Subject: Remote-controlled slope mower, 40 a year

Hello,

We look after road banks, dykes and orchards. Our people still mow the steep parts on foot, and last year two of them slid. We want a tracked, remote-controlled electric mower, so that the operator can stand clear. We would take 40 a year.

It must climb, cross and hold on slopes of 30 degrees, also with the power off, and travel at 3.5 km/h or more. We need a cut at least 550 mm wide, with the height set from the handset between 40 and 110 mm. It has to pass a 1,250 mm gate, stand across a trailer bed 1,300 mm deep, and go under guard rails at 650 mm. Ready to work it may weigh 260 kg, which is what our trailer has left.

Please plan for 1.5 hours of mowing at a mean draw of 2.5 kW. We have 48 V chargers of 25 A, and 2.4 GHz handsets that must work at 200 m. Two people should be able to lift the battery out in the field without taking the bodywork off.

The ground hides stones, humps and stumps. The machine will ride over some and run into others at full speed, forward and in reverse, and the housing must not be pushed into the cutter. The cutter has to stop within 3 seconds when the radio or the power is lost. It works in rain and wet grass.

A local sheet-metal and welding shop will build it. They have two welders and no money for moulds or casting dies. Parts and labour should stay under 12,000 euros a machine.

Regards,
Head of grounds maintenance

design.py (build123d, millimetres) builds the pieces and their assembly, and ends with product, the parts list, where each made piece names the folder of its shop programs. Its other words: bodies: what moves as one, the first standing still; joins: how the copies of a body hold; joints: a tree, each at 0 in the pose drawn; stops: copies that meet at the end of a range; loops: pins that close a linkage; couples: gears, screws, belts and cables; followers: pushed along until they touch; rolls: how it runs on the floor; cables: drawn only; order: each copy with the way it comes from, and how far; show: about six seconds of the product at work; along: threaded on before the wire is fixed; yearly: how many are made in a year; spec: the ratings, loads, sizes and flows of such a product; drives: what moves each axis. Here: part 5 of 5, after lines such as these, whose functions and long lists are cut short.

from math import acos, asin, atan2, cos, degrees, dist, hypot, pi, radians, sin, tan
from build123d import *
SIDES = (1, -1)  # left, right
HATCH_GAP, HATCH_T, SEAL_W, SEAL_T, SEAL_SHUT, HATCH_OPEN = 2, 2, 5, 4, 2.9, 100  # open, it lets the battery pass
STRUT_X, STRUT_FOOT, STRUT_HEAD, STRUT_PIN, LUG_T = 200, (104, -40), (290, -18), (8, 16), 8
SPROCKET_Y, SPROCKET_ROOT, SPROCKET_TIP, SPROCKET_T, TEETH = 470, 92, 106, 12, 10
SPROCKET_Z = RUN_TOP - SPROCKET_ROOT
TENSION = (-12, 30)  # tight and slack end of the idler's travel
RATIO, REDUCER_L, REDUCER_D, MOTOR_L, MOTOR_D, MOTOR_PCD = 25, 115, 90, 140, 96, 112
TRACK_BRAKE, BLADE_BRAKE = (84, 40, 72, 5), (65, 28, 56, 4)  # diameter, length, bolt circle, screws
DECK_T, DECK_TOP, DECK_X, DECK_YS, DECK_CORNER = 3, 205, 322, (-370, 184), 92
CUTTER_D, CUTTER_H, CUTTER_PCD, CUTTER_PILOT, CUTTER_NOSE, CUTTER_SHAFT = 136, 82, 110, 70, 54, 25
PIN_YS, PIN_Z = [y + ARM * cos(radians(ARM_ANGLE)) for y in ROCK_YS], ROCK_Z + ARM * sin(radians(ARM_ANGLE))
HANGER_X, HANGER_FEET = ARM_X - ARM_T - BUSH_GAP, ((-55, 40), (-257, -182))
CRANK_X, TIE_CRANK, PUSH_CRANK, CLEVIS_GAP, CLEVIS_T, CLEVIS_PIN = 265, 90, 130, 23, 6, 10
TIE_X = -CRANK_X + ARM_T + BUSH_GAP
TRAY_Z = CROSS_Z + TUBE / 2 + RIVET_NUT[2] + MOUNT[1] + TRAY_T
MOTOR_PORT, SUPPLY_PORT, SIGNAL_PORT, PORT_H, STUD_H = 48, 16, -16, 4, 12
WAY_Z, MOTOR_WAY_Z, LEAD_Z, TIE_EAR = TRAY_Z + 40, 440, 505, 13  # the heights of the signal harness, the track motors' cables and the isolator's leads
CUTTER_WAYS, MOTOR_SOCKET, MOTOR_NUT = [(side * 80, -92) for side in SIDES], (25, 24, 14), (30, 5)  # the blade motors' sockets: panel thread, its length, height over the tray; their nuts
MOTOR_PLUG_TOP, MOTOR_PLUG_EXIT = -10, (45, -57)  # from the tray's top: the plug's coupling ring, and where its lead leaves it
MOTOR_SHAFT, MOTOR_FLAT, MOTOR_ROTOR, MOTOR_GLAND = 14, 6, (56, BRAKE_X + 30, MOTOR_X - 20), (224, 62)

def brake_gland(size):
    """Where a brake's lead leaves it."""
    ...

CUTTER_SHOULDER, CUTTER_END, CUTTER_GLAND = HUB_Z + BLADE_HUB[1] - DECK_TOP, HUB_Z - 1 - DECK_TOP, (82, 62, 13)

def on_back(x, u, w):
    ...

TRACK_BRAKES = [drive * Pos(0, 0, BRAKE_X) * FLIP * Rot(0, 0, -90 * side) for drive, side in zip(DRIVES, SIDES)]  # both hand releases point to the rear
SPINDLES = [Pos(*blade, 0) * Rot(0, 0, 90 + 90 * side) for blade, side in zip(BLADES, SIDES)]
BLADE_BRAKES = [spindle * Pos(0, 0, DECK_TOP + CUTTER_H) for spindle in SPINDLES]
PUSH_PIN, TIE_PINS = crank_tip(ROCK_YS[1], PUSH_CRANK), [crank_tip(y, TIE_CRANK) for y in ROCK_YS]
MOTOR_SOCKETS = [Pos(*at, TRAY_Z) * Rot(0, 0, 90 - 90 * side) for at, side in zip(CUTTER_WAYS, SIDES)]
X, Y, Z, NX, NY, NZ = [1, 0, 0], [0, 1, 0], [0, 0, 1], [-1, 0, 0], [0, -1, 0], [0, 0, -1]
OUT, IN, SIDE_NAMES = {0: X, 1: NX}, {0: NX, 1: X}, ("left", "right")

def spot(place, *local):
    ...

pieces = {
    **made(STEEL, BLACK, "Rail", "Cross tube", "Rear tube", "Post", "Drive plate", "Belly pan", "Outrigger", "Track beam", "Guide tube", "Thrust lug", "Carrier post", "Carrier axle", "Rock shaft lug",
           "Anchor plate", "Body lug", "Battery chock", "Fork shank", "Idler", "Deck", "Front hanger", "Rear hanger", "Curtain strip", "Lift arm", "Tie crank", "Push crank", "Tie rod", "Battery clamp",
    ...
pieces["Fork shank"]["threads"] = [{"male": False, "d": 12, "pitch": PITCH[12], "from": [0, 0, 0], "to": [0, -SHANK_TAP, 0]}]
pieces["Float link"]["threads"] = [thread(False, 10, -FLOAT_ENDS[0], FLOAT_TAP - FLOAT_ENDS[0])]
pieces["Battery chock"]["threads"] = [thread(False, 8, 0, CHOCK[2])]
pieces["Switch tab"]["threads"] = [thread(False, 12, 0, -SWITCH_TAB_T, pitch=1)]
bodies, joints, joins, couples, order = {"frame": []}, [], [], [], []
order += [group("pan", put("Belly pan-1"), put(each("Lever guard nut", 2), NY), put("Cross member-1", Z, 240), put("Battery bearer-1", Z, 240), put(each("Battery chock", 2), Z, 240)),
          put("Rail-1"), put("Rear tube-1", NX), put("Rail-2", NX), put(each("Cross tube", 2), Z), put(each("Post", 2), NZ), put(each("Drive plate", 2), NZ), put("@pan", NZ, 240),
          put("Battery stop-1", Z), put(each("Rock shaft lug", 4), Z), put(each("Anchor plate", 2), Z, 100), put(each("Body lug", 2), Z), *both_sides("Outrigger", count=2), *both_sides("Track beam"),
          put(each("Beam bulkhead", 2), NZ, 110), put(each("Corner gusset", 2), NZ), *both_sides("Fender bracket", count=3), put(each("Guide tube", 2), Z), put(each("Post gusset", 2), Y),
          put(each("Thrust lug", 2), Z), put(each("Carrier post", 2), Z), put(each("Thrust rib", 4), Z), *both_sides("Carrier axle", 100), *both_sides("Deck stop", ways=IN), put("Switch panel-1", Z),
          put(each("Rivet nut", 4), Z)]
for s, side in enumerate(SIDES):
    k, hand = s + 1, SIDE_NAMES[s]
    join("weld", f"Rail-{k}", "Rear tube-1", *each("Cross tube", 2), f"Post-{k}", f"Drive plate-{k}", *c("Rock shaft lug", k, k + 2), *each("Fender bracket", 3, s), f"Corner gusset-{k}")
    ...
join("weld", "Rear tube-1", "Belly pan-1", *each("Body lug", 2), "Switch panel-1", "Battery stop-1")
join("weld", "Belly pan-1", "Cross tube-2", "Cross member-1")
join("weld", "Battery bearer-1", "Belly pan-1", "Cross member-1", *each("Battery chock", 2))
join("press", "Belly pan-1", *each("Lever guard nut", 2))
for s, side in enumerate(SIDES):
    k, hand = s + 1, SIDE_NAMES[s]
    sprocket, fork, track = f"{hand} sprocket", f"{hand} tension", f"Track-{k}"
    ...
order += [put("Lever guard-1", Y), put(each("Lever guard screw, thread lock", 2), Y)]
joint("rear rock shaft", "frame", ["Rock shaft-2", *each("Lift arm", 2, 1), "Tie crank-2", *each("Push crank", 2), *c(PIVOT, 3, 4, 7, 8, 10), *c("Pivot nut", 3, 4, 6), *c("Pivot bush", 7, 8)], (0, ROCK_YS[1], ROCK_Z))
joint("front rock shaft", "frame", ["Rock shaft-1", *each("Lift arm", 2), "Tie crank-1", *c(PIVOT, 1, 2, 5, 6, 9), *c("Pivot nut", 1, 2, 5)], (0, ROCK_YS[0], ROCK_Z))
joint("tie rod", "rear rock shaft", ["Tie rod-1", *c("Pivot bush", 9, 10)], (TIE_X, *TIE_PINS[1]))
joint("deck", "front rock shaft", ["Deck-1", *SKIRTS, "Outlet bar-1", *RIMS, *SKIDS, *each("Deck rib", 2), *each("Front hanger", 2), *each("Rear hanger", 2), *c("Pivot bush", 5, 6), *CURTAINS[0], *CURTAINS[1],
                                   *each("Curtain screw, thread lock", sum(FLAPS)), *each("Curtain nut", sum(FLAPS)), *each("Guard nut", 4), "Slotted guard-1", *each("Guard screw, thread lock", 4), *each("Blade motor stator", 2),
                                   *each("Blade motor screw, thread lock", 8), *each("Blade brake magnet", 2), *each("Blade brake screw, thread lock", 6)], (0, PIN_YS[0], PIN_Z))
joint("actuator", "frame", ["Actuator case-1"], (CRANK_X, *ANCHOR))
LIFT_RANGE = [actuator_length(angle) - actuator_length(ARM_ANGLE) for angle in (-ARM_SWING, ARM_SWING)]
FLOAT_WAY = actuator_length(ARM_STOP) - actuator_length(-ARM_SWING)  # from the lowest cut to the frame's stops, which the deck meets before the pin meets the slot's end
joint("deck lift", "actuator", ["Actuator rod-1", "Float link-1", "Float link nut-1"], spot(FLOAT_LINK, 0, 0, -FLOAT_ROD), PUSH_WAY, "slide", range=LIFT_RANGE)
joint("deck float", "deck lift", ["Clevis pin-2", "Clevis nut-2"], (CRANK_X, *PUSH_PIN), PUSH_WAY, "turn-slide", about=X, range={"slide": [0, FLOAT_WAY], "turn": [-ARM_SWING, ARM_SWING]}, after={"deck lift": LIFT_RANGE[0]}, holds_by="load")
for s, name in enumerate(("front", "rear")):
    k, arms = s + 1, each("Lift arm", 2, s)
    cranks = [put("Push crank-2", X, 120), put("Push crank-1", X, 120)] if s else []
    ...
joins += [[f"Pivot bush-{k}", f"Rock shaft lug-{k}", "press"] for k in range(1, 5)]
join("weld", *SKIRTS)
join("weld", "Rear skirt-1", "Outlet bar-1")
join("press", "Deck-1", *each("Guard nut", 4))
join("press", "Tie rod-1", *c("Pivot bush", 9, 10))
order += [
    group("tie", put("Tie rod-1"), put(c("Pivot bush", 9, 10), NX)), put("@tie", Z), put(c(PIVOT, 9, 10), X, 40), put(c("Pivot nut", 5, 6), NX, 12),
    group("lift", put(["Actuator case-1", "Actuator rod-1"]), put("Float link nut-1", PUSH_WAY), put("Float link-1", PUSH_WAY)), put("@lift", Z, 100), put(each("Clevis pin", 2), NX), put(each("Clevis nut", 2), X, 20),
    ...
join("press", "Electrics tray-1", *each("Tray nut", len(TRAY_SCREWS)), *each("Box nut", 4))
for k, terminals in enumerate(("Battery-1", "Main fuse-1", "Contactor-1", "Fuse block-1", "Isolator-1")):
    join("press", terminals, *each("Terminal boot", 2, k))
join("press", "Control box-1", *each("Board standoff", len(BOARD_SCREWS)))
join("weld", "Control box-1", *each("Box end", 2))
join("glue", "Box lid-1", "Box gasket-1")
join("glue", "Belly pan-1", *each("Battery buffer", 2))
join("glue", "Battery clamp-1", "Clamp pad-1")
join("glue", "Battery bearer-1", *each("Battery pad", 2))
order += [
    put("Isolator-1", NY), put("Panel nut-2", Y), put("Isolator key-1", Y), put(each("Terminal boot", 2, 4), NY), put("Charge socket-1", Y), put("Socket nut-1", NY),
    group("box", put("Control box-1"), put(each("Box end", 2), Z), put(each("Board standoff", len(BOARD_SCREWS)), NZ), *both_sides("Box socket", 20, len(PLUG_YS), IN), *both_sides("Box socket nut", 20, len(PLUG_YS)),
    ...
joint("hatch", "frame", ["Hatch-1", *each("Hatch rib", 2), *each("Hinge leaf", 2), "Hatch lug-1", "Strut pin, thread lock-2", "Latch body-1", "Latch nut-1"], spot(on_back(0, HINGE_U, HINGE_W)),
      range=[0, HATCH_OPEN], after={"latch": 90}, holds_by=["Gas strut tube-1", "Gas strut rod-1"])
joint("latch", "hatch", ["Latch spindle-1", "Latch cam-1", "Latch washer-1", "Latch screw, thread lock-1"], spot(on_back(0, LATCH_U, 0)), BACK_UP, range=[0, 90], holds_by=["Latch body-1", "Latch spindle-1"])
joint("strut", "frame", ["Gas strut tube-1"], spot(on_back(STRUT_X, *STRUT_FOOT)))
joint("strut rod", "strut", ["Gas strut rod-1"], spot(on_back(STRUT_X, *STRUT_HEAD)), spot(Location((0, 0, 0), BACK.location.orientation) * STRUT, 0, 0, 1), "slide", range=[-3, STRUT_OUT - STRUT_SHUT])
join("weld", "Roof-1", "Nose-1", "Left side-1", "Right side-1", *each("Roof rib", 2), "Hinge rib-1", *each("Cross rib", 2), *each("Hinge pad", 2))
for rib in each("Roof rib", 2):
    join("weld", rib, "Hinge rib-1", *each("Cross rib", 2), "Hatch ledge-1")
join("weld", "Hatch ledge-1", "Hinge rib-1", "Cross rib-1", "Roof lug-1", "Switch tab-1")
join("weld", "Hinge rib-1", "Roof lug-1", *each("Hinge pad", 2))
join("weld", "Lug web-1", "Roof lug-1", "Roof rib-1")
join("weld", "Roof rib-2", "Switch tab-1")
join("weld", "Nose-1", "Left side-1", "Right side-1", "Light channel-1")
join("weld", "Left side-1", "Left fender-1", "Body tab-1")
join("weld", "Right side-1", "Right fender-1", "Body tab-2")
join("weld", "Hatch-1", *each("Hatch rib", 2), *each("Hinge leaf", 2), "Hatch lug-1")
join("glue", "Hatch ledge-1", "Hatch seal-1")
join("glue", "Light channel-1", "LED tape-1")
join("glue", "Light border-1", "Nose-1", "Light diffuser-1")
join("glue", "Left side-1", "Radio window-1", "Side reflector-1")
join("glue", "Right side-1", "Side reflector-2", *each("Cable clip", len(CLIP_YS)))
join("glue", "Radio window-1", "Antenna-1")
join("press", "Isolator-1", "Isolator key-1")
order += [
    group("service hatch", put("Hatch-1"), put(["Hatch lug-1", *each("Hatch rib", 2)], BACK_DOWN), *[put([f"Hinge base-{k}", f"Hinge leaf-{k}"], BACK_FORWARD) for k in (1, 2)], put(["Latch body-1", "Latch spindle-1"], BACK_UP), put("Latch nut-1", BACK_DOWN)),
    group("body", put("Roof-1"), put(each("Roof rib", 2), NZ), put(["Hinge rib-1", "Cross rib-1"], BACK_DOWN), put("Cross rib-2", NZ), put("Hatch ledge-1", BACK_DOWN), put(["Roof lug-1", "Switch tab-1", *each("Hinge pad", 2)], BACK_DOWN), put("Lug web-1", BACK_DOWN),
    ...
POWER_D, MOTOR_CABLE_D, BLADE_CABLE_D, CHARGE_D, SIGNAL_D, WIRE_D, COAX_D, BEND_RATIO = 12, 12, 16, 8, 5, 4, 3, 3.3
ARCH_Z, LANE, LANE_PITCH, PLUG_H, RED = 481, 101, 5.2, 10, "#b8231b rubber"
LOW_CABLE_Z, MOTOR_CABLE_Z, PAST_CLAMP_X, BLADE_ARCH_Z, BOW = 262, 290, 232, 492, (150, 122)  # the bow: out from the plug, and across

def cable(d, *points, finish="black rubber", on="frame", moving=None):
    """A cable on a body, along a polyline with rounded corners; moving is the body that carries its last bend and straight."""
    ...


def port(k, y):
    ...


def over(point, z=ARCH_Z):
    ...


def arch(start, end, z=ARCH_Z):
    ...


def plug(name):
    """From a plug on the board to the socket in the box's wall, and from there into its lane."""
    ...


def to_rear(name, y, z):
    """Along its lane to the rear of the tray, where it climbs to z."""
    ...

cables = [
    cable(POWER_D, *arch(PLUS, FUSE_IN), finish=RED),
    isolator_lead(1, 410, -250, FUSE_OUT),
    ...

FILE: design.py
for s, side in enumerate(SIDES):
    hand, x = SIDE_NAMES[s], side * MOTOR_GLAND[0]
    lane, signal, brake = plug(f"{hand} track")[2][0], port(s, SIGNAL_PORT), spot(TRACK_BRAKES[s], *brake_gland(TRACK_BRAKE))
    cutter = [spot(SPINDLES[1 - s], CUTTER_GLAND[0] + out, 0, DECK_TOP + CUTTER_GLAND[1]) for out in (40, 0)]  # each blade controller feeds the far motor, in a bow that has slack for the lift
    bow = [spot(MOTOR_SOCKETS[s], *at, MOTOR_PLUG_EXIT[1]) for at in ((MOTOR_PLUG_EXIT[0], 0), (BOW[0], 0), BOW)]
    tap, (_, _, high) = CUTTER_GLAND[0] - 7, brake_gland(BLADE_BRAKE)
    cables += [
        cable(MOTOR_CABLE_D, port(s, MOTOR_PORT), over(port(s, MOTOR_PORT), ARCH_Z + 20), (x, 120, MOTOR_WAY_Z), (x, 250, MOTOR_WAY_Z), *[(side * PAST_CLAMP_X, y, MOTOR_CABLE_Z) for y in (250, 380)],
              (x, SPROCKET_Y, MOTOR_CABLE_Z), (x, SPROCKET_Y, SPROCKET_Z + MOTOR_GLAND[1])),
        cable(BLADE_CABLE_D, *arch(port(2 + s, MOTOR_PORT), (*CUTTER_WAYS[s], TRAY_Z + MOTOR_SOCKET[2]), BLADE_ARCH_Z)),
        cable(BLADE_CABLE_D, *bow, *cutter, moving="deck"),
        cable(WIRE_D, *[spot(BLADE_BRAKES[s], *at) for at in (brake_gland(BLADE_BRAKE), (tap, 0, high), (tap, 0, sum(CUTTER_GLAND[1:]) - CUTTER_H))], on="deck"),
        cable(SIGNAL_D, *plug(f"{hand} track"), (lane, -160, WAY_Z), (lane, -160, 461), (signal[0], -160, 461), over(signal, 461), signal),
        cable(SIGNAL_D, *plug(f"{hand} blade"), over(plug(f"{hand} blade")[2], 461), over(port(2 + s, SIGNAL_PORT), 461), port(2 + s, SIGNAL_PORT)),
        cable(SIGNAL_D, *to_rear(f"{hand} brake", 185, 440), (side * 209, 185, 440), (side * 209, 222, 440), (side * 209, 222, LOW_CABLE_Z), (side * 238, 290, LOW_CABLE_Z), (side * 238, 400, LOW_CABLE_Z),
              (brake[0], 400, LOW_CABLE_Z), (brake[0], 400, brake[2]), brake)]

TRACK_SPEED, BLADE_SPEED = 3000 / RATIO * 6, 3600 * 6  # degrees a second

product = {
    "name": "Tracked remote-controlled mower robot",
    "yearly": 40,
    "pieces": pieces,
    "bodies": bodies,
    "joins": joins,
    "joints": joints,
    "couples": couples,
    "loops": [{"between": ["deck float", "rear rock shaft"], "at": [CRANK_X, *PUSH_PIN], "axis": X},
              {"between": ["tie rod", "front rock shaft"], "at": [TIE_X, *TIE_PINS[0]], "axis": X},
              {"between": ["deck", "rear rock shaft"], "type": "slot", "along": Y, "at": [HANGER_X, PIN_YS[1], PIN_Z], "axis": X},
              {"between": ["strut rod", "hatch"], "at": spot(on_back(STRUT_X, *STRUT_HEAD)), "axis": X}],
    "followers": [{"joint": "deck float.slide", "between": ["Clevis pin-2", "Float link-1"], "toward": -1}],
    "stops": [*[{"joint": f"{hand} tension", "at": end, "between": [f"Slide screw, thread lock-{s + 1}", f"Guide tube-{s + 1}"]} for s, hand in enumerate(SIDE_NAMES) for end in TENSION],
              {"joint": "deck float.slide", "at": 0, "between": ["Clevis pin-2", "Float link-1"]}, {"joint": "deck float.slide", "at": FLOAT_WAY, "between": ["Deck-1", "Deck stop-1"]},
              {"joint": "hatch", "at": 0, "between": ["Hatch-1", "Hatch seal-1"]}, {"joint": "hatch", "at": HATCH_OPEN, "between": ["Gas strut rod-1", "Gas strut tube-1"]}],
    # Each track has 3.2 N m x 25 at 90 % efficiency; a slope of 30 degrees asks 63 N m
    "drives": [*[{"joint": f"{hand} sprocket", "by": [f"Track motor stator-{s + 1}", f"Track motor rotor-{s + 1}"], "rated": 72, "peak": 140, "speed": TRACK_SPEED, "brake": True} for s, hand in enumerate(SIDE_NAMES)],
               *[{"joint": f"{name} blade", "by": [f"Blade motor stator-{s + 1}", f"Blade motor rotor-{s + 1}"], "rated": 4, "peak": 8, "speed": BLADE_SPEED, "brake": True} for s, name in enumerate(("front", "rear"))],
               {"joint": "deck lift", "by": ["Actuator case-1", "Actuator rod-1"], "rated": 1500, "peak": 1500, "speed": 8, "brake": True}],
    "rolls": {"along": NY, "wheels": [[f"{hand} sprocket", f"Sprocket-{s + 1}"] for s, hand in enumerate(SIDE_NAMES)]},
    "cables": cables,
    "order": order,
    "show": [{"move": {"deck lift": LIFT_RANGE[0] + 10, "front blade": -720, "rear blade": -720}, "seconds": 1.5},
             {"light": True, "move": {"roll": 600, "front blade": -2880, "rear blade": -2880}, "seconds": 2.5, "steady": True},
             {"move": {"deck lift": LIFT_RANGE[1], "latch": 90}, "seconds": 1},
             {"move": {"hatch": HATCH_OPEN}, "seconds": 1}],
    "spec": {"size": [1100, 1136, 562], "grams": 200000,
             "volts": 48, "watts": 2500, "run_hours": 1.5, "use": "vehicle, outdoor"},  # watts: the mean draw when mowing
}
